**Kick-off: corded tracked pool cleaning robot**

Our customer, a large maker of pool equipment, wants a robot for private pools to sell under its own name. It takes 60,000 a year. The price at our gate must stay below €170, and we must take 3% off it at each yearly talk.

**The job**
- Clean floor, walls and waterline of a pool of 12 by 6 m, 1.5 m deep on average, in two hours.
- Pass 15 m³ of water an hour through the filter, and keep back dirt above 75 µm.
- Hold 3 litres of leaves and sand, 1 kg wet.
- The owner empties it from above, without tools. A dealer must reach a jammed pump with one screwdriver.

**Limits**
- 9 kg dry, without the cable.
- The customer's carton measures 500 x 470 x 330 mm inside.
- Some owners will haul the robot out by its cable, full of water. Handle and cable must each take 150 N, and whatever lifts the dirt out must take 50 N.
- All electrics IP68 at 4 m depth.
- Chlorinated water, pools with salt chlorinators, and full sun.

**Given by the customer**
- A supply box for the deck: 29 V DC, 180 W at most, tripping at 6 A.
- A floating two-core cable, 10 mm thick and 18 m long.

**Our shop**
We mould plastics and assemble. We have no two-shot presses, and the line works by hand with electric screwdrivers.

Please come back with a layout, the main sizes and an honest list of what still needs testing.

---

**Light in the water, heavy at the ladder**

The robot lives in two worlds. Under water it must be light enough to climb and heavy enough to grip. At the ladder it hangs from one hand, full of water, at 150 N.

I start with the tub that carries everything. It has about 0.27 m² of wall. In 1 mm stainless sheet that is 2.1 kg; in 2.6 mm polypropylene it is 0.6 kg. Steel would bring 7.5 kg up to the full 9 kg, so the tub is moulded. Three foam floats of 0.84 litre together lift about 7 N, and I estimate that the robot then weighs 4 N in water. The pump's top jet adds thrust: 15 m³/h is 4.2 kg/s, leaving the grille at about 1.2 m/s, so 5 N. On the floor that makes 9 N. Bending the brushes' soft tabs takes about 4 N of it, and the tracks carry the rest.

The carton settles the layout. Motors, pump and outlet stack up to about 208 mm, and the basket needs 200. One above the other they pass 330 mm. Side by side, a 256 mm motor unit, a 210 mm basket and two 39 mm tracks come to 544 mm, more than any side of the carton. So the motor unit sits in front and the basket behind it, in a robot of 439 x 420 x 297 mm.

**One motor for two tracks**

Two drive motors would steer freely, but they need a second gearmotor, shaft seal, bracket and driver. The €170 decides against that. One 24 V gearmotor, 1.5 N m at 110 rpm, turns a 19-tooth pinion inside an 80-tooth ring in the right front wheel. That ring drives a second pinion on the scrubber's shaft, which crosses the robot and drives the left wheel through a third. The scrubber becomes the cross shaft and costs no drive of its own.

The wheels turn at 110 x 19/80 = 26 rpm, which is 0.19 m/s at the 70 mm pitch radius. Torque is 1.5 x 80/19 = 6.3 N m, or 90 N at the tracks before the scrubber and friction take their share. Grip gives out long before that. The scrubber's tips run at 0.44 m/s, so they wipe the floor instead of rolling over it.

At the motor's 2.4 N m peak, a pinion tooth sees 168 N. With the end play of pinion and wheel used up, 5.4 mm of face is in mesh, so 168/(5.4 x 1.5 x 0.31) = 67 MPa. Glass-filled PBT breaks at about 130 MPa, so it survives that peak; the ring in the wheel is acetal, which runs quietly against it when wet. Whether both last at the rated 1.5 N m, with 42 MPa in the pinion, a life test must show. The drive pinion sits on a loose 7.7 mm hexagon. Its bush is in the side frame and the motor is in the sealed unit, and a tight fit would let the two pull the shaft against its seal.

The tracks are TPU, moulded 0.4% short. With a modulus near 20 MPa and a 39 x 3 mm band, that leaves about 9 N in each run, so there is no tensioner. The right rear wheel drives a rear roller, and the left one idles on the same shaft, so the tracks need no timing. One mould each serves both tracks, both front wheels and all three pinions.

The scrubber's rows form a shallow V, which would not leave a straight mould in one piece. I stack eighteen soft rings on an octagonal PVC extrusion. With 15 tabs to a ring, an eighth of a turn shifts the row by 3 degrees, so one mould makes the whole V. It also avoids moulding soft onto hard, which our presses cannot do. For the same reason the skirt round the intake is buttoned on, and the gaskets are die-cut foam.

**Where the water goes**

Water enters a 176 x 26 mm throat, lifts a rubber check flap and leaves through four filters in the basket's sides: a 100 µm mesh, then 50 µm pleats. A sealed duct from all four sides to the pump would fill the space that the basket needs. I let the whole body be the suction chamber instead. The price is leakage at every shell seam.

The upright pump turns at 3,000 rpm with 0.25 N m, about 80 W. Since the tracks cannot steer, the water must. A barrel-shaped cowl over the impeller swings 35 degrees each way and sends the jet up or to one side. Three separate valves would need three drives; the cowl needs one small gearmotor and a slotted lever.

Springs press the basket up against a gasket under the lid: four at 1.05 N/mm, squeezed by 7.5 mm, give about 30 N. An owner may open the lid with the power on, so bars under the pump's shroud leave gaps of about 8 mm toward the basket's bay. That alone would leave a finger the way through the jet's passage, so eight bars cross the opening in the duct's roof, with gaps just under 8 mm. They take a sixth of that opening: the water passes it at 2.0 m/s instead of 1.7, which costs about 0.006 bar.

**Keeping four metres of water out**

Motors and control board share one box of glass-filled polypropylene. Four seals on three shafts are rated at 0.5 bar, against 0.4 bar at 4 m. The lid closes on a 3.5 mm cord squeezed by 0.8 mm, held by nine screws and ten clips. Water presses the lid shut with about 1,100 N (0.04 N/mm² on 27,700 mm²), so the danger is sag, and two 17 mm ribs flank the pump. The box is dry and holds a desiccant, so brackets and pump plate are stamped from galvanised steel. Wet shafts and screws are stainless.

The cable passes a rubber grommet, then a screwed clamp with three teeth on the unit's lid, then a slack loop to the plug. The clamp sits off to one side, so a 150 N pull puts about 112 N on the worst of the four towers under the unit.

The shells are ASA for the sun, and the handle is PC-ABS. At 60,000 a year every stiff plastic piece except the extruded cores earns an injection mould. That asks for draft, even walls, mostly of 2 to 3.5 mm, and screws that form their own thread.

**Building and opening it**

The motor unit is closed and air-tested first. The tub then takes intake plate, springs and side floats, the unit, cable and nose float, and after them nose, side shell, duct and top cover. Side frames and brushes follow, then wheels, tracks, basket and lid. The duct's floor is welded on by ultrasound, so the line needs a welder, or that joint must be redrawn for screws.

For a jammed pump, two screws free the top cover and two more the duct. The duct lifts 30 mm and slides back from under the handle.

**Against the brief**

- Pool in two hours: 0.19 m/s x 0.263 m x 7,200 s sweeps 360 m², against 126 m² of floor and wall. That is time for nearly three passes, but whether they reach every spot is to be tested. Walls and waterline are missed by the sum: 5 N of jet at a friction of 0.8 only just holds 4 N of weight, and leaves nothing to climb with. The floats must grow, though by less than the 4 N that sink the robot, and a narrower top grille must speed up the jet. How far each has to go must be worked out with the nose out of the water and then tested, as larger floats cost grip on the floor and a narrower grille costs flow.
- 15 m³/h through the filter: missed. I estimate 15 drawn by the robot but only about 11 filtered, as the seams leak. A tank test must confirm it. The shells' seams need foam strips, and the air that now leaves by them as the robot sinks needs vents into the jet's channel. As more water then has to pass the filters, and all of it a narrower grille, the test must also show whether the pump still draws 15.
- 75 µm: to be tested. The 50 µm pleats are fine enough, but dirt may pass the gaskets, or the filter frames and the basket's door, which close without any.
- 3 litres: met, with about 3.5 litres below the bail. 1 kg wet: to be tested, as part of it hangs on the catch of the basket's door.
- 9 kg: met, 7.5 kg. Carton: met by the robot, with 33 mm left above it for the coiled cable.
- Emptying and pump access: met, with a finger latch and four cross-head screws.
- 150 N on handle and cable: to be tested. 50 N on the basket: met in the bail, with 11.5 MPa in its bar, whose glass-filled PP breaks at about 70, and 3 MPa where its pins bear on the basket's walls, whose PP yields at about 30; the catch of the basket's door, which carries part of the dirt, is to be tested.
- IP68 at 4 m: to be tested, above all the lid's sag.
- Supply: 180 W met, with 5.5 A x 29 V = 160 W at most. The trip at 6 A leaves only 0.5 A for the scatter of the drivers' current limits, which must be measured.
- Chlorine, salt and sun: to be tested, above all on the handle. PC-ABS ages sooner in the sun than ASA, and must give way to it if it turns brittle. The pump's seal cartridge is of CW602N brass. C360 turns more quickly but loses zinc in salt water, and any robot may end up in such a pool, so every cartridge is turned from CW602N.
- €170, and 3% less at each yearly talk: not costed, which must be done before release. The single drive motor, shared moulds and galvanised steel serve it.

One weak spot remains: steering by jet and reversing is less sure on the floor than two motors would be. With the jet aside, only the 4 N of weight press down, and the brushes' tabs can take all of it. Softer tabs must leave the tracks some grip; if the robot still misses floor, it needs the second drive motor.

The model that follows doesn't have the larger floats, the narrower top grille, the softer tabs, the seams' foam strips or the vents yet. They hold up its release, as each can alter a mould.

design.py (build123d, millimetres) builds the pieces and their assembly, and ends with product, the parts list, where each made piece names the folder of its shop programs. Its other words: bodies: what moves as one, the first standing still; joins: how the copies of a body hold; joints: a tree, each at 0 in the pose drawn; after: joints that move first; holds_by: the pair that keeps a setting, or hand, or load; stops: copies that meet at the end of a range; loops: pins that close a linkage; couples: gears, screws, belts and cables; rolls: how it runs on the floor; springs: their two ends; cables: drawn only; order: each copy with the way it comes from, and how far; show: about six seconds of the product at work; comes_out: pulls right out; along: threaded on before the wire is fixed; limbs: a latch, tab or flap that bends as part of its piece; yearly: how many are made in a year; spec: the ratings, loads, sizes and flows of such a product; turn: leaves its place by turning; drives: what moves each axis; tools: tool points with their payload. Part 1 of 4:

FILE: design.py
"""Tracked, corded pool cleaner. x runs across, y to the rear, z up; the front axle lies at y = 0."""

import functools
import math

from build123d import *


# ---- Moulding and fastening
DRAFT, FINE_DRAFT = 1, 0.6
SHUT_OFF = 8  # lean of the hidden edges along which a tool's halves shut on each other
PILOT = {4.2: 3.3, 3.5: 2.7, 2.9: 2.3}  # cored holes for thread-forming screws
BOSS = {4.2: 8.6, 3.5: 7.2, 2.9: 6}
CLEAR = {4.2: 4.6, 4: 4.5, 3.5: 3.9, 3: 3.4, 2.9: 3.3}
CORNER_R, ROOT_R = 1, 0.6  # inside corners between walls, and at the roots of ribs
PIN_GRIP, PIN_PLAY = 0.05, 0.25  # a pin in a moulded hole: its knurl, 0.25 over size, bites into one piece, and the other turns on it

# ---- Skin
WALL = 2.6  # nose, top cover and lid
SHELL_WALL = 3  # side shell
SEAM = 0.5  # gap between two shells
WAIST_Y = 110  # where the body is widest
FULLNESS = 3.3  # of the plan's front: 2 would be an ellipse
HULL = [(90, 190.5, -61, 340, 3.3), (125, 189, -59, 338, 3.2), (160, 186, -56, 335, 3), (190, 179, -52, 331, 2.85), (215, 172, -47, 328, 2.8), (240, 163, -41, 325, 2.8),
        (270, 149, -32, 319, 2.7), (310, 124, -18, 308, 2.6)]  # z, half width, front, rear, fullness of the rear
ROOF = [(-80, 189, 2, 0), (-47, 216, 3, 0), (-20, 235, 9, 0), (10, 255, 17, 0), (40, 276, 25, 0), (65, 289, 30, 0), (95, 293, 34, 0), (125, 293, 35, 0), (160, 288, 34, 0),
        (190, 283, 29, 9), (240, 277, 20, 11), (275, 271, 15, 11), (300, 264, 11, 8), (330, 251, 8, 3), (355, 236, 6, 0)]  # y, crown, its fall at ROOF_SPAN, height of the spine
ROOF_SPAN, ROOF_POWER = 150, 2.4
SPINE_TOP, SPINE_FOOT = 42, 70  # half widths of the raised spine over the lid's duct
SHOULDER_R = 7
FLARE = [(0, 7, 198), (45, 8.5, 199), (60, 4.5, 193), (75, 1.5, 178), (90, 0.5, 160), (100, 0, 154), (150, 0, 154)]  # angle from the rear, how far the lower band stands out, its ledge's height
LEDGE_RISE = 7
SKIRT = [(360, 166), (225, 166), (180, 157), (126, 130), (79, 140)]  # y, z of the side shell's lower edge
NOSE_SEAM = [(79, 140), (70, 161), (51, 185), (33, 209)]  # y, z
LID_LINE = [(108, 240), (220, 249), (345, 234)]  # y, z
CHIN = [(0, 100), (86, 103), (120, 106), (141, 113), (152, 126), (161, 145), (170, 153)]  # x, z of the nose's lower edge
ARCH = [(-25, 154), (20, 150.5), (79, 140)]  # y, z of the nose's edge over the track
SMILE = [(0, 114, 1.6), (45, 116, 1.6), (80, 122, 1.3), (108, 131, 0.6), (128, 139, -0.6)]  # x, z, how far the lip under the slot stands out
SLOT_W, SLOT_H, SLOT_Z = 50, 6.5, 122
COVER_SEAM = [(0, -29), (50, -24), (82, -12), (107, 7), (121, 24), (130, 48)]  # x, y between nose and top cover
LID_SEAM = [(53, 62), (58, 72), (70, 78), (110, 84), (140, 94), (170, 116)]  # x, y between top cover and lid
LID_GRIPS = [-27, -9, 9, 27]  # x of the small ribs on the latch and behind it
SCOOP, SCOOP_FLOOR = [(69, 132), (42, 160), (45, 184), (63, 184)], [(120, 286.5), (200, 278.5)]  # the hollow on each side of the spine: x, y of its corners; y, z of its floor

# ---- Handle, drawn upright; in the product it leans forward
HANDLE_LEAN = 30
HANDLE_ROOT = 195  # height of the root along the lean
HANDLE = [(0, 256.5, 123.3, 152.5, 10, 10.5, 0), (40, 255.7, 123.2, 154, 10, 10.5, 3), (75, 253, 123, 159, 10, 11, 6), (102, 248, 122.7, 166, 10, 12, 14), (122, 240, 122.4, 173, 10, 13, 26),
          (137, 227.5, 122, 179, 12, 15, 42), (148, 212, 121.4, 186, 17, 17, 62), (156, HANDLE_ROOT, 121, 192, 22, 22, 90)]  # x, height, front, rear, depth in front and behind, slope of the section
HANDLE_WALL = 3
HANDLE_RIBS = [0, 35, 70, 100]
HANDLE_NOTCH_X = 130  # nose and top cover are cut away outside this, round the handle's roots
HANDLE_SCREW_X, HANDLE_SCREWS = 143, (142, 174)

# ---- Outlets, grommet, latch and hinge
OUTLET = [(70, 247), (42, 216), (68, 176), (93, 174), (111, 227)]  # y, z of the side outlet's corners
OUTLET_R, OUTLET_PROUD, OUTLET_LAP, OUTLET_WALL = 8, 2.5, 4.5, 2
OUTLET_END_X = 130
LOUVRES, LOUVRE_SLOPE, LOUVRE_LEAN = [(60 + 8 * k, 223 - 8 * k) for k in range(4)], 20, 8  # y, z of the nested louvres' corners; their arms rise to the rear, and their legs lean
OUTLET_BARBS = [(1, 2), (4, 0)]  # the sides, by their corners, that carry a barb
GRILLE_X, GRILLE_Y = 44, (245, 305)
GROMMET = (67, 3, 245)  # its seat
GROMMET_D, GROMMET_NECK, CABLE_D = 33, 20, 10
LATCH_X, LATCH_Y = 52, 40  # half width and front edge
LATCH_PIVOT, LATCH_TURN = (72, 278), 13.8  # straight above the hooks, so that a pull on the lid has no lever to open them
LATCH_PLATE = (276.6, 279)
HOOK_X, HOOK_Y, HOOK_BITE = (41, 47), 73, 1.8
LATCH_SPRING_Y, LATCH_SPRING = 90, (0.6, 7, 5, 15, 10)  # wire, outside, coils, free and fitted length
TRAY_Z, TRAY_REAR, TRAY_WALL_Y = 264, 86, 58  # the top cover's sunk floor under the latch, and where its side walls end
DECK_Z, DECK_REAR, DECK_X = 241.5, 118, (66, 146)  # the top cover's decks under the lid
DECK_VENTS, DECK_VENT_D = [(x, 105) for x in range(70, 127, 8)], 2.5  # they let the air out as the robot sinks
COVER_SCREW = (141, 123)
HINGE, HINGE_X, HINGE_R, LID_TURN = (315, 238), 32, 4.2, 100
KNUCKLE_T, ARM_T, ARM_TOP = 4, 3.6, 247  # the lid's knuckle, and the shell's arms on both sides of it
TONGUE_X, TONGUE_R = 88, 21  # the part of the lid that dips into the shell as it opens
LID_DUCT_X, LID_DUCT_WALL, LID_DUCT_SCREWS, LID_BOSS_Z = 50, 2, [(66, 142), (66, 236)], 258

# ---- Tracks and wheels
HALF_WIDTH, TRACK_W = 210, 39
TRACK_MODULE, TRACK_TEETH, FRONT_TEETH, REAR_TEETH = 3.5, 90, 40, 21
TRACK_T, TREAD_H, LUG_H, LUG_SPAN = 3, 2.5, 2.5, (3, 27)
FRONT_R, REAR_R = TRACK_MODULE * FRONT_TEETH / 2, TRACK_MODULE * REAR_TEETH / 2  # pitch radii
WHEELBASE = 323.6  # the track's length then comes out at 90 pitches
# The brushes' soft tabs reach below the treads, and bend over under about 4 N in all; weight and top jet press with 9 N in water, so the tracks bear.
TAB_BITE = 1.2  # the robot is drawn with its tabs straight, and so this much above the floor
FRONT, REAR = ((y, TAB_BITE + TREAD_H + TRACK_T / 2 + r) for y, r in ((0, FRONT_R), (WHEELBASE, REAR_R)))  # y, z of the axles
RAKE = math.degrees(math.atan2(FRONT_R - REAR_R, WHEELBASE))
CENTRES = math.hypot(FRONT_R - REAR_R, WHEELBASE)
TRACK_X = HALF_WIDTH - TRACK_W
TRACK_STRETCH = 1  # the track is moulded this much short at each end: 0.4%, which leaves about 9 N in each run
WHEEL_X, WHEEL_W, WHEEL_FLANGE = 172, 27.5, 3
STUB_D, STUB_END, STUB_ROOT = 22, 196, 157
STUB_RIBS = [(-RAKE, 82), (82, 38.5), (125, 65.5), (180, 30), (-32, 38.5)]  # direction from the rear upward and reach of the ribs at the stub's root
RUN_PLAY = 0.3  # wet plain bearings
COVER_T, COVER_TABS, COVER_TAB_V, COVER_CATCH_X = 2.4, (115, 225), 20, 190
COVER_X = HALF_WIDTH - 0.4 - COVER_T

# ---- Gears and rollers
MODULE, RING_TEETH, PINION_TEETH, GEAR_W, BACKLASH = 1.5, 80, 19, 8, 0.25
PINION_W, END_PLAY = 6.7, 0.9  # end play on each side, for the tub's scatter and its growth in the sun
MESH = MODULE * (RING_TEETH - PINION_TEETH) / 2
DRIVE_ANGLE, SCRUBBER_ANGLE = 45, 234  # where the pinions stand, from the rear upward
DRIVE, SCRUBBER = ((MESH * math.cos(math.radians(a)), FRONT[1] + MESH * math.sin(math.radians(a))) for a in (DRIVE_ANGLE, SCRUBBER_ANGLE))
HEX, JOURNAL_D, SOCKET_DEEP, HUB_WEB = 8, 16, 13.5, 3
LOOSE_HEX, SHOULDER_SCREW = 7.7, (3, 4, 3.2, 4.5)  # a shaft's end on which its hub floats; thread, shoulder and their lengths of the screw that keeps the hub on
BUSH_D, BUSH_L, BUSH_FLANGE, BUSH_KEY, BUSH_PLAY = 20, 12, 1, (3, 1.2), 0.25
FINS, CORE_AF, RING_HUB_D, CAP_T = 15, 35.6, 42, 2.5
CORE_SHORT = 1.2  # a core is sawn this much shorter than its brush, so that it has room between the caps to grow in the sun
CAP_HOLES, CAP_HOLE_D, CAP_PCD = 6, 7, 25  # by these a core's chambers flood and drain
SCRUBBER_D, SCRUBBER_L, SCRUBBER_STAGGER = round(2 * SCRUBBER[1], 1), 263, [0, 1, 2, 2, 3, 4, 5, 5, 6]  # eighths of a turn from the middle outward; each moves a row of tabs by 3 degrees
SCRUBBER_TAB, ROLLER_TAB = (1.6, 1.1), (1.8, 1.4)  # thickness at root and tip
ROLLER_D, ROLLER_L, ROLLER_RINGS = 2 * REAR[1], 294, 10

# ---- Chassis
TUB_WALL, FLOOR_Z, FLANGE_Z = 2.6, 25, 168
SPRUE_Y, SPRUE_RING = 94, (10, 28, 0.6)  # the sunk ring round the gate under the floor: inside, outside, depth
TUB = (152, (-43, 520, 22), (278, 1500, 45))  # half width; middle, bow and corner radius of the front and the rear
FLANGE_EDGE = [(0, 3.3), (45, 3.5), (90, 3.3), (97, 3.6), (105, 3.6), (112, 2.9), (180, 2.9)]  # angle from the rear, depth under the skin: 0.3 inside the shells, as it parts the suction from the pool
TUNNEL_R = SCRUBBER_D / 2 + 2
FRONT_RIB_PITCH, REAR_RIB_PITCH = 6, 8
FRAME_X, FRAME_T, FRAME_RIM_X = 170, 2.6, 161
FRAME_SCREWS = [(6, 118), (38, 50), (85, 41), (85, 100), (205, 41), (205, 74)]  # y, z; the first two flank the front wheel's stub
GRILLE_PITCH, GRILLE_HOLE, GRILLE_ROWS = 7.2, 5, 8  # the drain grilles in the belly and the frames' lower edges
SHELL_SCREW, SHELL_WELL = (115, 139), (HINGE_X, 285, 182)
NOSE_SCREW, NOSE_FORK_X = (161, 18, 177), 60
THROAT_Y, THROAT_L, THROAT_W, THROAT_TOP = 178, 176, 26, 42
BELLY_X, BELLY_Y, BELLY_Z, BELLY_SCREWS = 146, (135, 221), 16, [(95, 153), (95, 203)]
BELLY_SEAT_Z = FLOOR_Z - 4.5
DRAIN_X, DRAIN_Y, DRAIN_GRILLE_X, FLAP_T = (112, 124), (146, 210), 129, 1.5
SKIRT_PEGS = [(x, y) for x in (-138, -45, 45, 138) for y in (BELLY_Y[0] + 7, BELLY_Y[1] - 7)]
SKIRT_Z, SKIRT_GATE, SKIRT_TABS = 5.5, 150, 3  # its lips' lower edge, the width that they leave open for leaves and stones, and the tabs that each is slit into
BASKET_SPRINGS, BASKET_SPRING = [(90, 140), (90, 244)], (0.9, 12, 4, 17.5, 10)
BASKET_GIVE = 0.8  # how far a clogged filter can draw the basket down, onto the springs' posts
# The floats leave the robot about 4 N heavy in water. Each stands on two pegs, and the shells above it keep it there.
FLOAT_Y, FLOAT_PEGS, PEG_D, PEG_H = (141, 211), [(159, 156), (159, 196)], 4.6, 12
NOSE_FLOAT_X, NOSE_FLOAT_Y, NOSE_FLOAT_TOP = 122, (-41, -26.5, -3.5), (207, 230)  # front in the middle and at the ends, rear; top at front and rear

# ---- Sealed motor unit
UNIT = (128, (-16, 500, 16), (104, 500, 16))
UNIT_WALL, UNIT_Z, UNIT_RIM_Z, UNIT_FLANGE, UNIT_FLANGE_T, BEAD_H = 3.5, 79.5, 136, 9, 4.8, 1
UNIT_TOP = UNIT_RIM_Z + UNIT_WALL
UNIT_SCREWS, TOWER_D, EAR_D, COLLAR_H = [(50, -27.5), (75, 113)], 9, 13, 3  # through lid and housing into the tub's towers
# On the drive's side a collar locates the unit on the front tower, and a fork on the rear one stops it turning. All else has room for the tub's shrinkage.
COLLAR_AT, FORK_AT = ((-x, y) for x, y in UNIT_SCREWS)
TOWER_PLAY, TOWER_ROOM, EAR_HOLE = 0.15, 1.6, 5.8
LID_SCREW_RUNS, LID_SCREW_AT = [(-1, -127.5), (-1, 127.5), (1, -127.5), (1, 0), (1, 127.5)], 8  # front or rear, and how far round from its middle; how far outside the wall
RIM_RIB_H = 5.5
LID_RIBS, LID_RIB_H, NOSE_FLOAT_PEG = [(54, -13.5, 96), (89.5, -8, 90), (116, -1.5, 82)], 7, (54, -11)  # x, front and rear end
CREST_H, CREST_RAMP = 17, 15  # the two ribs beside the pump rise this high behind the nose float, and carry the lid's middle in deep water
GLAND_RING_D, GLAND_RING_H = 36, 4  # a ring on the lid's wet side keeps the bending off the gland
CORD, CORD_AT, GROOVE_W, GROOVE_DEEP = 3.5, 1.5, 4.8, 2.7  # the lid's O-ring, squeezed by 0.8
PUMP_Y, PUMP_D, PUMP_L, PUMP_FACE_Z, PUMP_PCD, PUMP_POSTS = 54, 63, 90, 130, 48, 32
PLATE_T = 2
CARTRIDGE_D, CARTRIDGE_FLANGE, CARTRIDGE_L = 30, 39, 25
GLAND_D, GLAND_DEEP, GLAND_LEAD, GLAND_Z = 33, 2.8, 0.6, 134.5  # radial gland for the cartridge's O-ring 30 x 2, in a collar under the lid: bore, depth, lead-in and mouth
DRIVE_FACE_X, DRIVE_D, DRIVE_L, DRIVE_SEAL_X = -118.5, 45, 85, -133.3
SELECTOR_Z, SELECTOR_FACE_Y, SELECTOR_D, SELECTOR_L, SELECTOR_SEAL_Y = 108, -6.5, 37, 27, -21.5
GEARBOX_PCD, DRIVE_PILOT, SELECTOR_PILOT, PILOT_L, PILOT_PLAY = 28, 16, 12, 7.5, 0.1  # each gearbox's spigot enters the wall, in one bore with the seal
BRACKET_T, BRACKET_HALF, FOOT, FOOT_DROP, FOOT_L, FOOT_HOLES = 1.5, 21, (25, 50), 8, 21, [(31, 12), (44, 12)]
SOCKET, SACHET = (72, 78), (-68, 78, 40, 24)  # x, y; the desiccant's length and width
CLIP_RUNS, CLIP_Y = (-100, -32, 32, 100), 62  # along front and rear, and on the sides
BOARD_AT, BOARD_SIZE, BOARD_T, BOARD_HOLES = (78, 53, 92), (76, 62), 1.6, (33.5, 26.5)
BOARD_PLUGS = {"J1": (22, -24), "J2": (-22, -24), "J3": (-32, -3), "J4": (-32, 12), "J5": (-20, 26), "J6": (-7, 26), "J7": (-12, -16)}  # supply, pump, drive, selector, encoder, selector's sensor, pump's signals

# ---- Pump and flow selector
IMPELLER_Z, IMPELLER_D, IMPELLER_HUB, BLADES, BLADE_EDGE = 170, 73.4, 14, 3, 0.8
BLADE = [(IMPELLER_HUB / 2 - 1.5, 90, 22, 58, 4.4), (IMPELLER_D / 2, 70, 22, 44, 1.4)]  # root and tip: radius, angle spanned, pitch at the leading and the trailing edge, thickness in the middle
SHROUD_Z, SHROUD_BORE, SHROUD_D, SHROUD_DECK_Z, PORT_ARC = 163, 75, 80, 186, 52
COWL_Z, COWL_R, COWL_WALL, COWL_HALF_L, COWL_ARC, WINDOW_ARC = 176, 52, 2.4, 45, 89, 17  # at full swing the window lies wholly between a divider and the end of the port
CRANK_R, COWL_TURN, COWL_PLAY, DUCT_PLAY = 24, 35, 0.45, 0.6
GUARD_Z, GUARD_BARS = 143.5, [a for a in range(-15, 196, 15) if a % 90 != 45]  # bars that keep a finger in the basket's bay from the impeller; the rear posts stand in the two gaps
LEVER_Y, LEVER_T = -28.5, 4
DUCT_PLAN = [(61, 4), (64, 20), (OUTLET_END_X - 0.4, 43), (OUTLET_END_X - 0.4, 113), (58, 104)]
DUCT_Z, DUCT_TOP, DUCT_WALL, DUCT_SCREW = 178, 238, 2, (100, 72)
DUCT_LIFT = 30  # raised this far, the duct slides back from under the handle, and lays open the plug and the way to the impeller
HOOD = [(14, 30, 246), (36, 36, 258), (86, 38.5, 258.6), (104, 46.5, 266)]  # y, half width and top of the passage to the lid; it spans the cowl's window, and fills the room under the latch's tray
HOOD_BARS, HOOD_BAR_T, HOOD_BAR_Z = 8, 1.6, 233  # bars across the way into that passage, which keep a finger under the open lid from the impeller: number, thickness, lower edge

# ---- Basket
BASKET_X, BASKET_Y, BASKET_Z, BASKET_R, BASKET_WALL = 105, (124, 260), (46, 233), 8, (3.7, 2)
BASKET_MID = sum(BASKET_Y) / 2
LID_PLATE_Z, BASKET_TONGUE = 236, 3  # the plate that covers the basket; how far the basket's foot laps into its door
BASKET_VENTS, BASKET_VENT_D = [(0, 144), (0, 240)], 4  # they let the basket's air out through that plate; they open into the jet's channel, so no dirt is drawn round the filter
RIM_GASKET, THROAT_GASKET = (-2.3, 2.7, 4.5), (2.4, 8.4, 10)  # inside and outside from the basket's and the throat's outline, free thickness; each is squeezed by about 1.5
PANEL_Z, PANEL_LONG, PANEL_SHORT, PANEL_DEEP, PANEL_WALL, PANEL_LAP = (72, 214), 170, 96, 11, 1.8, 3.5
WINDOW_WALL, PANEL_FLANGE = 1.9, 2
DOOR_Z, DOOR_T, CHIMNEY_TOP = 36, 2.4, 58
DOOR_HINGE, DOOR_LUG_X, DOOR_TURN = (265, 46), 97, 100
CATCH_Z, CATCH_TURN = 58, 8
BAIL_PIVOT, BAIL_H, BAIL_LEG, BAIL_BAR = (BASKET_MID, 222), 8, 3.8, 14
FLAP_PEGS = range(-80, 81, 20)

# ---- Cable
CABLE_Z, PLUG_L, PLUG_TURN = 165.5, 24, 45  # the angled plug
CABLE_LOOP_R, CLAMP_RUN = 30, 25  # a slack half turn from the plug, and the straight run from there to the clamp
CLAMP_SPAN, CLAMP_L, CLAMP_T, CLAMP_SQUEEZE, CLAMP_BITE = 20, 14, 3, 0.6, 0.9
CABLE_RISE = [(102, 23, 166), (84, 9, 176), (71, 4, 200), (67, 3, 238)]
CABLE_ARCH = [(68, 5, 255), (73, 14, 266), (81, 29, 276), (92, 43, 288), (106, 52, 303), (143, 48, 325), (184, 28, 334), (227, -5, 328), (272, -55, 305), (302, -105, 256),
              (316, -148, 196), (317, -180, 130), (305, -205, 55)]
CABLE_ON_DECK = [(272, -248, 7), (224, -359, 5), (188, -465, 5)]

# ======== Features that many pieces share

def table(rows, t):
    """The row at t, on curves that pass through the given rows and never overshoot them."""
    t = min(max(t, rows[0][0]), rows[-1][0])
    k = max(i for i in range(len(rows) - 1) if rows[i][0] <= t)
    rate = lambda i, c: (rows[i + 1][c] - rows[i][c]) / (rows[i + 1][0] - rows[i][0])

    def slope(i, c):
        p, q = rate(max(i - 1, 0), c), rate(min(i, len(rows) - 2), c)
        return 2 * p * q / (p + q) if p * q > 0 else 0

    h = rows[k + 1][0] - rows[k][0]
    u = (t - rows[k][0]) / h
    return [(1 + 2 * u) * (1 - u) ** 2 * rows[k][c] + u * (1 - u) ** 2 * h * slope(k, c) + u * u * (3 - 2 * u) * rows[k + 1][c] + u * u * (u - 1) * h * slope(k + 1, c) for c in range(1, len(rows[0]))]


def steps(a, b, n):
    return [a + (b - a) * k / n for k in range(n + 1)]


def sin(a):
    return math.sin(math.radians(a))


def cos(a):
    return math.cos(math.radians(a))


def tan(a):
    return math.tan(math.radians(a))


def both(points):
    """A half outline, from the middle outward, with its mirror image."""
    return [(-p[0], *p[1:]) for p in points[::-1] if p[0]] + list(points)


def moved(points, du=0.0, dv=0.0):
    return [(u + du, v + dv) for u, v in points]


def outline(*runs):
    """A closed face in XY. A tuple is a corner, a list is a smooth curve through its points."""
    edges, ends = [], []
    for run in runs:
        points = [Vector(*p) for p in (run if isinstance(run, list) else [run])]
        if ends and (ends[-1] - points[0]).length > 1e-6:
            edges.append(Edge.make_line(ends[-1], points[0]))
        if len(points) > 1:
            edges.append(Edge.make_three_point_arc(*points) if len(points) == 3 else Edge.make_spline(points))
        ends += [points[0], points[-1]]
    if (ends[-1] - ends[0]).length > 1e-6:
        edges.append(Edge.make_line(ends[-1], ends[0]))
    face = Face(Wire(edges))
    return face if face.normal_at().Z > 0 else -face


def through(face, axis, start=-400, end=400):
    """The face, drawn in the two other coordinates, extruded along an axis."""
    plane, way = {"x": (Plane.YZ.offset(start), (1, 0, 0)), "y": (Plane.XZ.offset(-start), (0, 1, 0)), "z": (Plane.XY.offset(start), (0, 0, 1))}[axis]
    return Solid.extrude(plane * face, Vector(way) * (end - start))


def block(x0, x1, y0, y1, z0, z1):
    return Solid.make_box(abs(x1 - x0), abs(y1 - y0), abs(z1 - z0), Plane((min(x0, x1), min(y0, y1), min(z0, z1))))


def curve(points, closed=False):
    return Edge.make_spline(points, periodic=closed, parameters=[float(k) for k in range(len(points) + closed)])


def box(u0, u1, v0, v1):
    return [(u0, v0), (u1, v0), (u1, v1), (u0, v1)]


def rounded(points, r=0.0, grow=0.0):
    """A polygon as a face, its corners rounded by r and its sides moved outward by grow."""
    points = [Vector(*p) for p in points]
    if sum(a.cross(b).Z for a, b in zip(points, points[1:] + points[:1])) < 0:
        points.reverse()
    runs = []
    for before, at, after in zip(points[-1:] + points[:-1], points, points[1:] + points[:1]):
        a, b = (at - before).normalized(), (after - at).normalized()
        turn = math.atan2(a.cross(b).Z, a.dot(b))
        out = Vector(a.Y + b.Y, -a.X - b.X).normalized()
        corner, radius = at + out * (grow / math.cos(turn / 2)), r + grow * math.copysign(1, turn)
        leg, rise = radius * math.tan(abs(turn) / 2), math.copysign(radius * (1 / math.cos(turn / 2) - 1), turn)
        runs.append([tuple(corner - a * leg), tuple(corner - out * rise), tuple(corner + b * leg)] if r else tuple(corner))
    return outline(*runs)


def lofted(axis, *sections):
    """Straight walls from section to section; each is (place along the axis, face)."""
    planes = {"x": Plane.YZ.offset, "y": lambda at: Plane.XZ.offset(-at), "z": Plane.XY.offset}
    return Solid.make_loft([planes[axis](at) * face.outer_wire() for at, face in sections], ruled=True)


def tapered(points, axis, start, end, r=0.0, grow=0.0, draft=DRAFT):
    """A polygon extruded with draft: it narrows from start to end."""
    return lofted(axis, (start, rounded(points, r, grow)), (end, rounded(points, r, grow - abs(end - start) * tan(draft))))


def post(at, way, d, length, draft=FINE_DRAFT):
    """A round post or core pin, d across at its foot, that narrows along its way."""
    plane = Plane(at, z_dir=way)
    return Solid.make_cone(d / 2, d / 2 - length * tan(draft), length, plane) if draft else Solid.make_cylinder(d / 2, length, plane)


def rod(at, way, d, length):
    return post(at, way, d, length, 0)


def boss(mouth, way, screw, length):
    """A screw boss from its mouth to the wall that carries it."""
    return post(mouth, way, BOSS[screw], length, -FINE_DRAFT)


def pilot(mouth, way, screw, depth):
    """The cored hole for a thread-forming screw, with its lead-in."""
    return post(mouth, way, PILOT[screw] + 0.1, depth) + Solid.make_cone(PILOT[screw] / 2 + 0.6, PILOT[screw] / 2 - 0.2, 0.8, Plane(Vector(mouth) - Vector(way) * 0.1, z_dir=way))


def inside_corners(part, where=lambda middle: True):
    """The part's sharp inside edges whose middle lies in the given region."""
    first, corners = {}, []
    for face in part.faces():
        for edge in face.edges():
            other, middle = first.setdefault(edge, face), edge @ 0.5
            if other is not face and where(middle) and other.normal_at(middle).cross(face.normal_at(middle)).dot(edge % 0.5) > sin(40):
                corners.append(edge)
    return corners


def footed(at, way, d, length):
    """A post that starts 1 deep in a wall, with a radius where it leaves the wall."""
    body = post(at, way, d, length) + rod(at, way, d + 2 * CORNER_R + 0.2, 1)
    return body.fillet(CORNER_R, inside_corners(body))


def spun(*points):
    """A profile of (radius, z) turned about the z axis."""
    return Solid.revolve(Plane.XZ * outline(*points), 360, Axis.Z)


def pair(places):
    """Places on the +x side, and the same on the other."""
    return [(side * p[0], *p[1:]) for p in places for side in (1, -1)]


def mirrored(*solids):
    return [*solids, *(s.mirror(Plane.YZ) for s in solids)]


def around(solid, count, first=0.0):
    return [solid.rotate(Axis.Z, first + 360 * k / count) for k in range(count)]


def polygon(sides, across_flats):
    r = across_flats / 2 / cos(180 / sides)
    return [(r * cos(360 * k / sides), r * sin(360 * k / sides)) for k in range(sides)]


def flatted(d, over_flat):
    """A shaft's section with one flat."""
    half = math.sqrt(d * d / 4 - (over_flat - d / 2) ** 2)
    return outline([(over_flat - d / 2, half), (-d / 2, 0), (over_flat - d / 2, -half)])


def flatted_bore(d, over_flat, mouth, floor):
    """The hole for such a shaft: drafted from its mouth, and close over the last 4 mm."""
    return lofted("z", *((z, flatted(d + play, over_flat + play)) for z, play in ((mouth, 0.05 + 2 * (floor - 4 - mouth) * tan(FINE_DRAFT)), (floor - 4, 0.05), (floor, 0.05))))


def bowed_place(plan, way, run, grow=0.0):
    """Point and outward direction on an outline with bowed ends, so far round from the middle of its front (-1) or rear (1)."""
    y, bow, corner = plan[2 if way > 0 else 1]
    meet = math.asin((plan[0] - corner) / (bow - corner))
    on_bow = min(abs(run) / bow, meet)
    turn = min(on_bow + (abs(run) - on_bow * bow) / corner, math.pi / 2)
    straight = abs(run) - on_bow * bow - (turn - on_bow) * corner
    side = math.copysign(1, run)
    out = Vector(side * math.sin(turn), way * math.cos(turn))
    return Vector(side * (bow - corner) * math.sin(on_bow), y - way * (bow - (bow - corner) * math.cos(on_bow) + straight)) + out * (corner + grow), out


def bowed(plan, grow=0.0):
    """An outline with straight sides, bowed ends and round corners."""
    runs = []
    for way, (_, bow, corner) in ((-1, plan[1]), (1, plan[2])):
        meet = math.asin((plan[0] - corner) / (bow - corner))
        a, b = meet * bow, meet * bow + (math.pi / 2 - meet) * corner
        runs += [[tuple(bowed_place(plan, way, -way * s, grow)[0]) for s in steps(*span, 2)] for span in ((-b, -a), (-a, a), (a, b))]
    return outline(*runs)


def bowed_body(plan, z0, z1, grow=0.0, true_at=None, draft=0.0):
    """That outline from z0 to z1; with draft it widens upward, and has its true size at true_at."""
    body = through(bowed(plan, grow), "z", z0, z1)
    return body.draft(body.faces().filter_by(lambda f: abs(f.normal_at().Z) < 0.5), Plane.XY.offset(z0 if true_at is None else true_at), -draft) if draft else body


def bowed_ring(plan, z0, z1, inside, outside):
    return bowed_body(plan, z0, z1, outside) - bowed_body(plan, z0 - 1, z1 + 1, inside)


def gear(teeth, addendum, dedendum, thinner):
    """An involute outline of 20 degrees with a tooth on +x."""
    pitch = MODULE * teeth / 2
    base, tip, root = pitch * cos(20), pitch + addendum * MODULE, pitch - dedendum * MODULE
    involute = lambda r: math.tan(t := math.acos(min(base / r, 1))) - t
    half = lambda r: math.degrees((math.pi * MODULE / 2 - thinner) / (2 * pitch) + involute(pitch) - involute(r))
    runs, radii = [], steps(max(base, root), tip, 2)
    for k in range(teeth):
        at = lambda r, side: (r * cos(360 * k / teeth + side * half(r)), r * sin(360 * k / teeth + side * half(r)))
        runs += [at(root, -1), [at(r, -1) for r in radii], [at(r, 1) for r in radii[::-1]], at(root, 1)]
    return outline(*runs)


def axle(side, x, centre, turn=0.0):
    """The place of a piece on a cross axle, its own z pointing outward."""
    return Plane((side * x, *centre), x_dir=(0, cos(turn), sin(turn)), z_dir=(side, 0, 0)).location


def facing(at, way):
    return Plane(at, z_dir=way).location


X, Y, Z = Vector(1, 0, 0), Vector(0, 1, 0), Vector(0, 0, 1)


# ======== The skin, from which all shells are cut

def hull_row(z, wall, rear):
    """Half width, reach from the waist and fullness of the front or the rear at a height."""
    low, row, high = (table(HULL, z + dz) for dz in (-1, 0, 1))
    inset = [wall * math.hypot(1, (b - a) / 2) for a, b in zip(low, high)]
    return (row[0] - inset[0], row[2] - WAIST_Y - inset[2], row[3]) if rear else (row[0] - inset[0], WAIST_Y - row[1] - inset[1], FULLNESS)


def hull_point(angle, z, wall=0.0):
    """The point of the body's side at an angle from the rear, seen from above."""
    half, reach, full = hull_row(z, wall, cos(angle) > 0)
    r = (abs(sin(angle) / half) ** full + abs(cos(angle) / reach) ** full) ** (-1 / full)
    return Vector(r * sin(angle), WAIST_Y + r * cos(angle), z)


def hull_x(y, z, wall=0.0):
    half, reach, full = hull_row(z, wall, y > WAIST_Y)
    return half * (1 - abs((y - WAIST_Y) / reach) ** full) ** (1 / full)


def hull_y(x, z, wall=0.0, way=-1):
    half, reach, full = hull_row(z, wall, way > 0)
    return WAIST_Y + way * reach * (1 - abs(x / half) ** full) ** (1 / full)


def roof_z(x, y, wall=0.0):
    if wall:
        return roof_z(x, y) - wall * math.hypot(1, (roof_z(x + 2, y) - roof_z(x - 2, y)) / 4, (roof_z(x, y + 2) - roof_z(x, y - 2)) / 4)
    crown, fall, spine = table(ROOF, y)
    flank = min(max((SPINE_FOOT - abs(x)) / (SPINE_FOOT - SPINE_TOP), 0), 1)
    return crown - fall * abs(x / ROOF_SPAN) ** ROOF_POWER + spine * flank * flank * (3 - 2 * flank)


@functools.cache
def hull(wall=0.0):
    return Solid.make_loft([Wire(curve([hull_point(a, z, wall) for a in steps(0, 360, 36)[:-1]], closed=True)) for z in steps(HULL[0][0], HULL[-1][0], 8)])


@functools.cache
def under_roof(wall=0.0):
    sections = []
    for y in steps(ROOF[0][0], ROOF[-1][0], 22):
        top = curve([Vector(x, y, roof_z(x, y, wall)) for x in steps(-196, 196, 28)])
        corners = [top @ 1, Vector(196, y, 60), Vector(-196, y, 60), top @ 0]
        sections.append(Wire([top, *(Edge.make_line(a, b) for a, b in zip(corners, corners[1:]))]))
    return Solid.make_loft(sections)


@functools.cache
def skin(wall=0.0):
    """The body with its rounded shoulder; with a wall, the room inside it."""
    body = (hull(wall) & under_roof(wall)).solid()
    return body.fillet(SHOULDER_R - wall, [e for e in body.edges() if e.bounding_box().min.Z > 150])


@functools.cache
def white_shell():
    """The skin with its wall, open below."""
    (out_base, *outside), (in_base, *inside) = (skin(w).faces().sort_by(Axis.Z) for w in (0.0, WALL))
    return Solid(Shell([*outside, *inside, Face(out_base.outer_wire(), [in_base.outer_wire()])]))


def side_wall(wall_from, wall_to):
    """The dark shell's wall between two depths under its face, lofted round the rear, with the flared lower band."""
    sections = []
    for a in steps(-140, 140, 28):
        flare, ledge = table(FLARE, abs(a))
        sides = []
        for depth in (wall_from, wall_to):
            drop = 0.3 * depth * flare / FLARE[0][1]
            sides.append((curve([hull_point(a, z, depth - flare) for z in steps(122, ledge - drop, 3)]), curve([hull_point(a, z, depth) for z in steps(ledge + LEDGE_RISE - drop, 275, 4)])))
        (a0, a1), (b0, b1) = sides
        links = [(a0 @ 1, a1 @ 0), (a1 @ 1, b1 @ 1), (b1 @ 0, b0 @ 1), (b0 @ 0, a0 @ 0)]
        sections.append(Wire([a0, Edge.make_line(*links[0]), a1, Edge.make_line(*links[1]), b1, Edge.make_line(*links[2]), b0, Edge.make_line(*links[3])]))
    return Solid.make_loft(sections)


def leaning(across, height):
    """y and z of a place in the handle's own frame."""
    return across * cos(HANDLE_LEAN) - height * sin(HANDLE_LEAN), across * sin(HANDLE_LEAN) + height * cos(HANDLE_LEAN)


ROOT_FRONT, ROOT_REAR = leaning(HANDLE[-1][2], HANDLE_ROOT), leaning(HANDLE[-1][3], HANDLE_ROOT)
NOSE_EDGE = [*NOSE_SEAM, ROOT_FRONT]
HANDLE_PLACE = Rot(HANDLE_LEAN, 0, 0)


# ======== Tracks, wheels and rollers

def loop(grow, short=0.0):
    """The track's outline, so far outside its pitch line and so much short at each end; x runs from the front axle to the rear one."""
    at = lambda centre, r, a: (centre + (r + grow) * cos(a), (r + grow) * sin(a))
    return outline([at(short, FRONT_R, a) for a in (90 - RAKE, 180, 270 + RAKE)], [at(CENTRES - short, REAR_R, a) for a in (RAKE - 90, 0, 90 - RAKE)])


def on_loop(k):
    """The place of the track's tooth k, counted from the front: x points outward."""
    front, rear, free = FRONT_R * math.radians(90 + RAKE), REAR_R * math.radians(90 - RAKE), WHEELBASE - 2 * TRACK_STRETCH
    run, side = min(k, TRACK_TEETH - k) * 2 * (front + free + rear) / TRACK_TEETH, 1 if 2 * k < TRACK_TEETH else -1
    straight = min(max(run - front, 0), free)
    a = 180 - math.degrees(min(run, front) / FRONT_R + max(run - front - free, 0) / REAR_R)
    r = FRONT_R + (REAR_R - FRONT_R) * straight / free
    return Location((TRACK_STRETCH + (CENTRES - 2 * TRACK_STRETCH) * straight / free + r * cos(a), side * r * sin(a), 0), side * a)


def make_track():
    """Drawn at its free length, so that it stands into both wheels by its stretch."""
    face = TRACK_T / 2
    low, high = face - 0.5, face + TREAD_H
    tread = lofted("x", (low, rounded(box(-3.6, 3.6, 0.4, TRACK_W - 1.2))), (high, rounded(box(-1.7, 1.7, 2, TRACK_W - 5))))
    lug = through(rounded([(-face + 0.5, -2.7), (-face + 0.5, 2.7), (-face - LUG_H, 1.5), (-face - LUG_H, -1.5)]), "z", *LUG_SPAN)
    with BuildPart() as track:
        extrude(loop(face, TRACK_STRETCH), TRACK_W)
        chamfer(track.edges().group_by(Axis.Z)[-1], 1)
        extrude(loop(-face, TRACK_STRETCH), TRACK_W, mode=Mode.SUBTRACT)
        add([on_loop(k) * tread for k in range(0, TRACK_TEETH, 2)])
        add([on_loop(k) * lug for k in range(TRACK_TEETH)])
    return track.part


def toothed_rim(pitch_r, teeth, plain=0):
    """The drum that the track's lugs run in, with its outer flange; a gap lies on +x, and so much of its width has no teeth."""
    tip = pitch_r - TRACK_T / 2
    root = tip - LUG_H - 0.3
    points = [(r * cos(a), r * sin(a)) for k in range(teeth) for r, half in ((tip - 0.03, -3.1), (root, -1.85), (root, 1.85), (tip - 0.03, 3.1)) for a in [360 * k / teeth + math.degrees(half / r)]]
    return tapered(points, "z", WHEEL_W, plain, draft=FINE_DRAFT) + rod((0, 0, WHEEL_W), Z, 2 * tip, WHEEL_FLANGE) + post((0, 0, WHEEL_W), -Z, 2 * root - 0.4, WHEEL_W)


def make_front_wheel():
    inside, web_top = FRONT_R - TRACK_T / 2 - LUG_H - 2.6, GEAR_W + 2.6
    hub_from, hub_to = FRAME_X + 0.3 - WHEEL_X, STUB_END - 0.3 - WHEEL_X
    window = [(25, -4), (54, -21), (57, 0), (54, 21), (25, 4)]
    with BuildPart() as wheel:
        add(toothed_rim(FRONT_R, FRONT_TEETH, web_top))
        extrude(gear(RING_TEETH, 1.25, 0.85, -BACKLASH / 2), GEAR_W, mode=Mode.SUBTRACT)
        add(post((0, 0, web_top), Z, 2 * inside, WHEEL_W, -FINE_DRAFT), mode=Mode.SUBTRACT)
        add([post((0, 0, GEAR_W + 1), Z, STUB_D + 6.4, hub_to - GEAR_W - 1), post((0, 0, GEAR_W + 1), -Z, STUB_D + 6.4, GEAR_W + 1 - hub_from)])
        rib = lofted("z", (web_top - 1, rounded(box(13, inside + 1, -1.1, 1.1))), (web_top + 9, rounded(box(13, inside + 1, -0.9, 0.9))))
        add(around(rib, 4, 45))
        fillet(inside_corners(wheel.part, lambda p: math.hypot(p.X, p.Y) < (inside + 1 if p.Z > web_top - 0.1 else STUB_D)), CORNER_R)
        add(around(through(rounded(window, 5), "z", GEAR_W - 1, web_top + 1), 4), mode=Mode.SUBTRACT)
        add(post((0, 0, FRAME_X - WHEEL_X), Z, STUB_D + RUN_PLAY, 30), mode=Mode.SUBTRACT)
        add(Solid.make_cone(STUB_D / 2 + 0.8, STUB_D / 2 - 0.2, 1, Plane((0, 0, hub_from - 0.1))), mode=Mode.SUBTRACT)
    return wheel.part


def make_wheel_insert():
    with BuildPart() as insert:
        add(spun((CLEAR[4.2] / 2, -2), (5.4, -2), (5.9, -1.5), (5.9, 0), (19, 0), (19, 1.8), (18, 2.6), (7, 2.6), (6.2, 1.4), (CLEAR[4.2] / 2, 1.4)))
    return insert.part


GEAR_X = FRAME_X + BUSH_FLANGE + END_PLAY  # inner face of the pinions, and shoulder of the rear wheels
SCRUBBER_SHAFT_X, ROLLER_SHAFT_X = (length / 2 + CAP_T + SOCKET_DEEP for length in (SCRUBBER_L, ROLLER_L))


def hub_holes(shaft_end, top):
    """The hexagon socket, the screw's hole and the well for its head."""
    mouth = shaft_end - SOCKET_DEEP
    return [lofted("z", *((z, rounded(polygon(6, HEX + play))) for z, play in ((mouth - 1, 0.26), (shaft_end - 6, 0.08), (shaft_end, 0.08)))), Solid.make_cone(5.4, 3.6, 1.4, Plane((0, 0, mouth - 0.2))),
            rod((0, 0, shaft_end - 1), Z, CLEAR[4], HUB_WEB + 2), post((0, 0, shaft_end + HUB_WEB), Z, 9.8, top - shaft_end, -FINE_DRAFT)]


def make_pinion():
    shaft_end = SCRUBBER_SHAFT_X - GEAR_X
    with BuildPart() as pinion:
        extrude(gear(PINION_TEETH, 1, 1.25, BACKLASH / 2), PINION_W)
        add(post((0, 0, 0), -Z, JOURNAL_D, SOCKET_DEEP - shaft_end))
        add(spun((7.7, 3), (9.6, 3), (9.8, GEAR_W + 1), (7.5, GEAR_W + 1)), mode=Mode.SUBTRACT)
        add(hub_holes(shaft_end, GEAR_W), mode=Mode.SUBTRACT)
    return pinion.part


def make_rear_wheel():
    inside, shaft_end, top = REAR_R - TRACK_T / 2 - LUG_H - 2.3, ROLLER_SHAFT_X - WHEEL_X, WHEEL_W + WHEEL_FLANGE
    with BuildPart() as wheel:
        add(toothed_rim(REAR_R, REAR_TEETH))
        add(post((0, 0, 3), Z, 2 * inside, top, -FINE_DRAFT), mode=Mode.SUBTRACT)
        add([post((0, 0, 2), Z, JOURNAL_D, top - 4), rod((0, 0, GEAR_X - WHEEL_X), Z, BUSH_D + 2, 2), post((0, 0, GEAR_X - WHEEL_X), -Z, JOURNAL_D, GEAR_X - ROLLER_SHAFT_X + SOCKET_DEEP)])
        add(around(lofted("z", (2, rounded(box(7, inside + 1, -1, 1))), (top - 8, rounded(box(7, inside + 1, -0.75, 0.75)))), 7, 180))
        fillet(inside_corners(wheel.part, lambda p: math.hypot(p.X, p.Y) < inside + 1 and p.Z > 2), CORNER_R)
        add(hub_holes(shaft_end, top), mode=Mode.SUBTRACT)
    return wheel.part


def make_bush():
    """A slip fit in the frame, so that its bore stays true: the key stops it turning, and the pinion or wheel over its flange keeps it in."""
    bore, seat = (JOURNAL_D + RUN_PLAY) / 2, (BUSH_D - BUSH_PLAY) / 2
    with BuildPart() as bush:
        add(spun((bore + 0.5, BUSH_FLANGE), (11.5, BUSH_FLANGE), (11.5, 0), (seat, 0), (seat, -6), (seat - 0.3, 0.5 - BUSH_L), (seat - 0.7, -BUSH_L), (bore - (BUSH_L + BUSH_FLANGE) * tan(FINE_DRAFT), -BUSH_L), (bore, BUSH_FLANGE - 0.5)))
        add(tapered(box(seat - 1, seat + BUSH_KEY[1], -BUSH_KEY[0] / 2, BUSH_KEY[0] / 2), "z", 0, -5))
    return bush.part


SHAFT_THREAD, SHAFT_DRILL, TAP_DRILL = 12, 15, {4: 3.3, 3: 2.5}
IDLE_END = (HEX - 0.2, SOCKET_DEEP)  # the round end on which the left rear wheel idles


def shaft_hole(half, thread):
    r, core = thread / 2, TAP_DRILL[thread] / 2
    return spun((0, half + 1), (r, half + 1), (r, half - SHAFT_THREAD), (core, half - SHAFT_THREAD), (core, half - SHAFT_DRILL), (0, half - SHAFT_DRILL - core * tan(20)))


def roller_shaft(half, idle):
    r, length = IDLE_END[0] / 2, IDLE_END[1]
    end = [(4.7, half - length), (r, half - length), (r, half - 0.5), (r - 0.5, half)] if idle else [(4.7, half - 1), (3.7, half)]
    with BuildPart() as shaft:
        add(through(rounded(polygon(6, HEX)), "z", -half, half))
        add(spun((0, -half), (3.7, -half), (4.7, 1 - half), *end, (0, half)), mode=Mode.INTERSECT)
        add([shaft_hole(half, SHOULDER_SCREW[0] if idle else 4), shaft_hole(half, 4).mirror(Plane.XY)], mode=Mode.SUBTRACT)
    return shaft.part


def make_scrubber_shaft():
    return roller_shaft(SCRUBBER_SHAFT_X, False)


def make_roller_shaft():
    """Only the right rear wheel is keyed on, so that the two tracks need no timing."""
    return roller_shaft(ROLLER_SHAFT_X, True)


def core_section():
    """The extruded core: an octagon that keys the rings, a hexagon bore and four chambers."""
    rim, hub = polygon(8, CORE_AF - 3), polygon(8, HEX + 4.6)
    chamber = [(hub[0][0] - 0.3, 0.7), (rim[0][0] - 0.3, 0.7), rim[1], (0.7, rim[0][0] - 0.3), (0.7, hub[0][0] - 0.3), hub[1]]
    return polygon(8, CORE_AF), [polygon(6, HEX + 0.2), *([(u * cos(a) - v * sin(a), u * sin(a) + v * cos(a)) for u, v in chamber] for a in (0, 90, 180, 270))]


def roller_core(length):
    (outside, holes), half = core_section(), (length - CORE_SHORT) / 2
    with BuildPart() as core:
        extrude(rounded(outside), half, both=True)
        extrude([rounded(hole) for hole in holes], half, both=True, mode=Mode.SUBTRACT)
    return core.part


def make_scrubber_core():
    return roller_core(SCRUBBER_L)


def make_roller_core():
    return roller_core(ROLLER_L)


def make_roller_cap():
    with BuildPart() as cap:
        add(spun((0, 0), (RING_HUB_D / 2, 0), (RING_HUB_D / 2, CAP_T - 1), (RING_HUB_D / 2 - 1, CAP_T), (0, CAP_T)))
        extrude(rounded(polygon(6, HEX + 0.2)), CAP_T, mode=Mode.SUBTRACT)
        with PolarLocations(CAP_PCD / 2, CAP_HOLES):
            Hole(CAP_HOLE_D / 2)
    return cap.part


def brush_ring(d, width, tab):
    """One tab's width of a brush skin."""
    hub, (root, tip) = RING_HUB_D / 2, tab
    fin = [(hub - 1, -root / 2), (d / 2, -tip / 2), (d / 2, tip / 2), (hub - 1, root / 2)]
    with BuildPart() as ring:
        add(post((0, 0, 0), Z, RING_HUB_D, width))
        add(around(tapered(fin, "z", 0, width - 0.7, draft=FINE_DRAFT), FINS))
        add(around(tapered(box(hub - 1, hub + 1, -0.8, 0.8), "z", 0, 5), 1, 180 / FINS))  # the mark by which a ring is clocked
        add([tapered(polygon(8, CORE_AF + 0.06), "z", width, 0, draft=-FINE_DRAFT), tapered(polygon(8, CORE_AF), "z", 1.6, 0, draft=-25)], mode=Mode.SUBTRACT)  # bore and lead-in
    return ring.part

SCRUBBER_RING_W, ROLLER_RING_W = SCRUBBER_L / (2 * len(SCRUBBER_STAGGER)), ROLLER_L / ROLLER_RINGS


def make_scrubber_ring():
    return brush_ring(SCRUBBER_D, SCRUBBER_RING_W, SCRUBBER_TAB)


def make_roller_ring():
    return brush_ring(ROLLER_D, ROLLER_RING_W, ROLLER_TAB)


def cover_windows(side):
    return [block(u - 4.4, u + 4.4, side * (COVER_TAB_V - 1.5), side * 120, COVER_CATCH_X - COVER_X - 0.15, COVER_CATCH_X - COVER_X + 7) for u in COVER_TABS]


def make_track_cover():
    edge = -TRACK_T / 2 - 0.6
    with BuildPart() as cover:
        add(lofted("z", *((z, loop(edge - inset, TRACK_STRETCH)) for z, inset in ((0, 0), (1.2, 0.02), (COVER_T, 3.5)))))
        add(lofted("z", *((z, loop(edge - inset, TRACK_STRETCH)) for z, inset in ((COVER_T - 0.4, 6.5), (COVER_T + 0.4, 4.5)))), mode=Mode.SUBTRACT)  # the sunk panel inside its rim
        add([lofted("z", (1, rounded(box(u - 10, u + 10, side * COVER_TAB_V, side * (COVER_TAB_V + 2.6)))), (FRAME_X - COVER_X, rounded(box(u - 9, u + 9, side * (COVER_TAB_V + 0.4), side * (COVER_TAB_V + 2.2))))) for u in COVER_TABS for side in (1, -1)])
        add(tapered(box(76, 280, -1, 1), "z", 1, -7))  # stiffening rib
        fillet(inside_corners(cover.part), ROOT_R)
        add(cover_windows(1) + cover_windows(-1), mode=Mode.SUBTRACT)
    return cover.part


def side_frame(driven):
    """The frame on the +x side, with the wheel's stub, the bush seats and the housing at the scrubber's end."""
    inner, rail = FRAME_X - FRAME_T, axle(1, 0, FRONT, -RAKE)
    seats = [SCRUBBER, REAR] + [DRIVE] * driven
    hood, knob = box(-50, -29, 60, 91), box(-52, -29, 79, 98)
    with BuildPart() as frame:
        add(rail * lofted("z", (FRAME_X, loop(-1)), (inner - 1, loop(-1.05)), (FRAME_RIM_X, loop(-3))))
        add(rail * lofted("z", (inner, loop(-4.8)), (FRAME_RIM_X - 1, loop(-4.6))), mode=Mode.SUBTRACT)
        fillet(inside_corners(frame.part), CORNER_R)
        add([tapered(hood, "x", inner + 1, 144, 5), tapered(knob, "x", inner + 1, 134, 7), post((inner + 1, *SCRUBBER), -X, 41, inner + 1 - (SCRUBBER_L / 2 + CAP_T + END_PLAY + 0.4)), post((inner + 1, *REAR), -X, 41, inner + 1 - (ROLLER_L / 2 + CAP_T + END_PLAY + 0.4))])
        add([tapered(hood, "x", FRAME_X + 1, 146.6, 5, -2.6), tapered(knob, "x", FRAME_X + 1, 136.6, 7, -2.6), *(post((inner, *c), -X, 35.4, 40, -FINE_DRAFT) for c in (SCRUBBER, REAR))], mode=Mode.SUBTRACT)
        add([rail * tapered(box(80, 285, -1, 1), "z", inner + 1, FRAME_RIM_X)])
        add([post((FRAME_X, *FRONT), X, STUB_D, STUB_END - FRAME_X), post((FRAME_X, *FRONT), X, STUB_D + 1, 0.6, 45), post((inner + 1, *FRONT), -X, STUB_D, inner + 1 - STUB_ROOT)])
        for turn, reach in STUB_RIBS:
            side = through(rounded([(STUB_D / 2 - 2, inner + 1), (STUB_D / 2 - 2, STUB_ROOT + 0.5), (reach, FRAME_RIM_X + 0.5), (reach + 0.2, inner + 1)]), "y", -2, 2)
            add(axle(1, 0, FRONT, turn) * (side & tapered(box(0, 99, -1.05, 1.05), "z", inner + 1, STUB_ROOT, draft=FINE_DRAFT)))
        fillet(inside_corners(frame.part, lambda p: abs(p.X - inner) < 0.1), ROOT_R)
        add([footed((inner + 1, *c), -X, BUSH_D + 5.6, 3.5) for c in seats] + [footed((inner + 1, *c), -X, BOSS[4.2] + 4.6, 5) for c in FRAME_SCREWS])
        keyway = block(0, BUSH_D / 2 + BUSH_KEY[1] + 0.1, -BUSH_KEY[0] / 2 - 0.1, BUSH_KEY[0] / 2 + 0.1, 1, -BUSH_L + 1)
        add([axle(1, FRAME_X, c) * (rod((0, 0, 1), -Z, BUSH_D, BUSH_L) + keyway) for c in seats], mode=Mode.SUBTRACT)
        add([s for c in FRAME_SCREWS for s in (post((inner, *c), -X, BOSS[4.2] + 0.3, 6, -4), rod((FRAME_X + 1, *c), -X, CLEAR[4.2], 6))], mode=Mode.SUBTRACT)
        add(post((STUB_ROOT - 1, *FRONT), X, STUB_D - 5.4, STUB_END - STUB_ROOT - 4), mode=Mode.SUBTRACT)
        add(tapered(box(-52, -48.4, 66, 76), "x", 143, 157), mode=Mode.SUBTRACT)  # the recess in the housing's front
        rows = [THROAT_Y + GRILLE_PITCH * (k - (GRILLE_ROWS - 1) / 2) for k in range(GRILLE_ROWS)]
        add([tapered(box(y - GRILLE_HOLE / 2, y + GRILLE_HOLE / 2, 0, 15), "x", FRAME_RIM_X - 1, inner - 1.5) for y in rows], mode=Mode.SUBTRACT)
        add(post((STUB_END - 4, *FRONT), -X, BOSS[4.2] + 0.3, 13))
        add([rod((STUB_END + 1, *FRONT), -X, 12, 3.2), pilot((STUB_END - 2.2, *FRONT), -X, 4.2, 20)], mode=Mode.SUBTRACT)
        v = COVER_TAB_V - 0.1  # hooks for the track cover, each over its window; a ramp of 60 degrees lets the cover be prised off
        hook = [(v - 3.2, inner + 1), (v - 0.3, inner + 1), (v - 0.3, COVER_CATCH_X), (v + 0.1, COVER_CATCH_X), (v + 1.1, COVER_CATCH_X + 0.6), (v + 1.1, COVER_CATCH_X + 1.2), (v - 0.8, COVER_CATCH_X + 6), (v - 2.4, COVER_CATCH_X + 6)]
        add([rail * (through(rounded([(side * a, b) for a, b in hook]), "x") & tapered(box(u - 4.2, u + 4.2, -40, 40), "z", inner, COVER_X, draft=FINE_DRAFT)) for u in COVER_TABS for side in (1, -1)])
        add([rail * tapered(box(u - 4.8, u + 4.8, side * (v - 0.85), side * (v + 1.75)), "z", inner - 1, COVER_CATCH_X, draft=FINE_DRAFT) for u in COVER_TABS for side in (1, -1)], mode=Mode.SUBTRACT)
    return frame.part


def make_left_frame():
    return side_frame(False)


def make_right_frame():
    return side_frame(True).mirror(Plane.YZ)


# ======== Chassis

FLOOR_TOP = FLOOR_Z + TUB_WALL
UNIT_SEAT_Z = UNIT_RIM_Z - UNIT_FLANGE_T
SHELL_SEAT_X, SHELL_HEAD_X = (hull_x(*SHELL_SCREW) + dx for dx in (-3.1, 1.1))  # where the tub's boss and the screw's head bear on the side shell


def tunnel(r):
    """The room over and behind the scrubber."""
    y, z = SCRUBBER
    return through(outline((-90, 0), (-90, z + r), [(y + r * cos(a), z + r * sin(a)) for a in (90, 47, 4)], (y + r * cos(4) + (z + r * sin(4)) * tan(4), 0)), "x", -200, 200)


def wall_rib(way, run, z0):
    at, out = bowed_place(TUB, way, run, (z0 - FLOOR_Z) * tan(DRAFT))
    section = Plane(at + Z * z0, x_dir=out, z_dir=Z) * rounded([(-0.5, -2.1), (1.3, -0.6), (1.3, 0.6), (-0.5, 2.1)])
    return Solid.extrude(section, (Z + out * tan(DRAFT)) * (FLANGE_Z - 2 - z0))


def guide(a, b, side):
    """A fin that leads the basket home, from its nose at a back to b."""
    way = (Vector(*b) - Vector(*a)).normalized()
    fin = lofted("z", (FLOOR_TOP - 1, rounded(box(0, math.dist(a, b), -1.3, 1.3))), (52, rounded(box(0.3, math.dist(a, b), -0.95, 0.95))), (62, rounded(box(6, math.dist(a, b) - side, -0.8, 0.8))))
    return Plane((*a, 0), x_dir=way, z_dir=Z) * fin
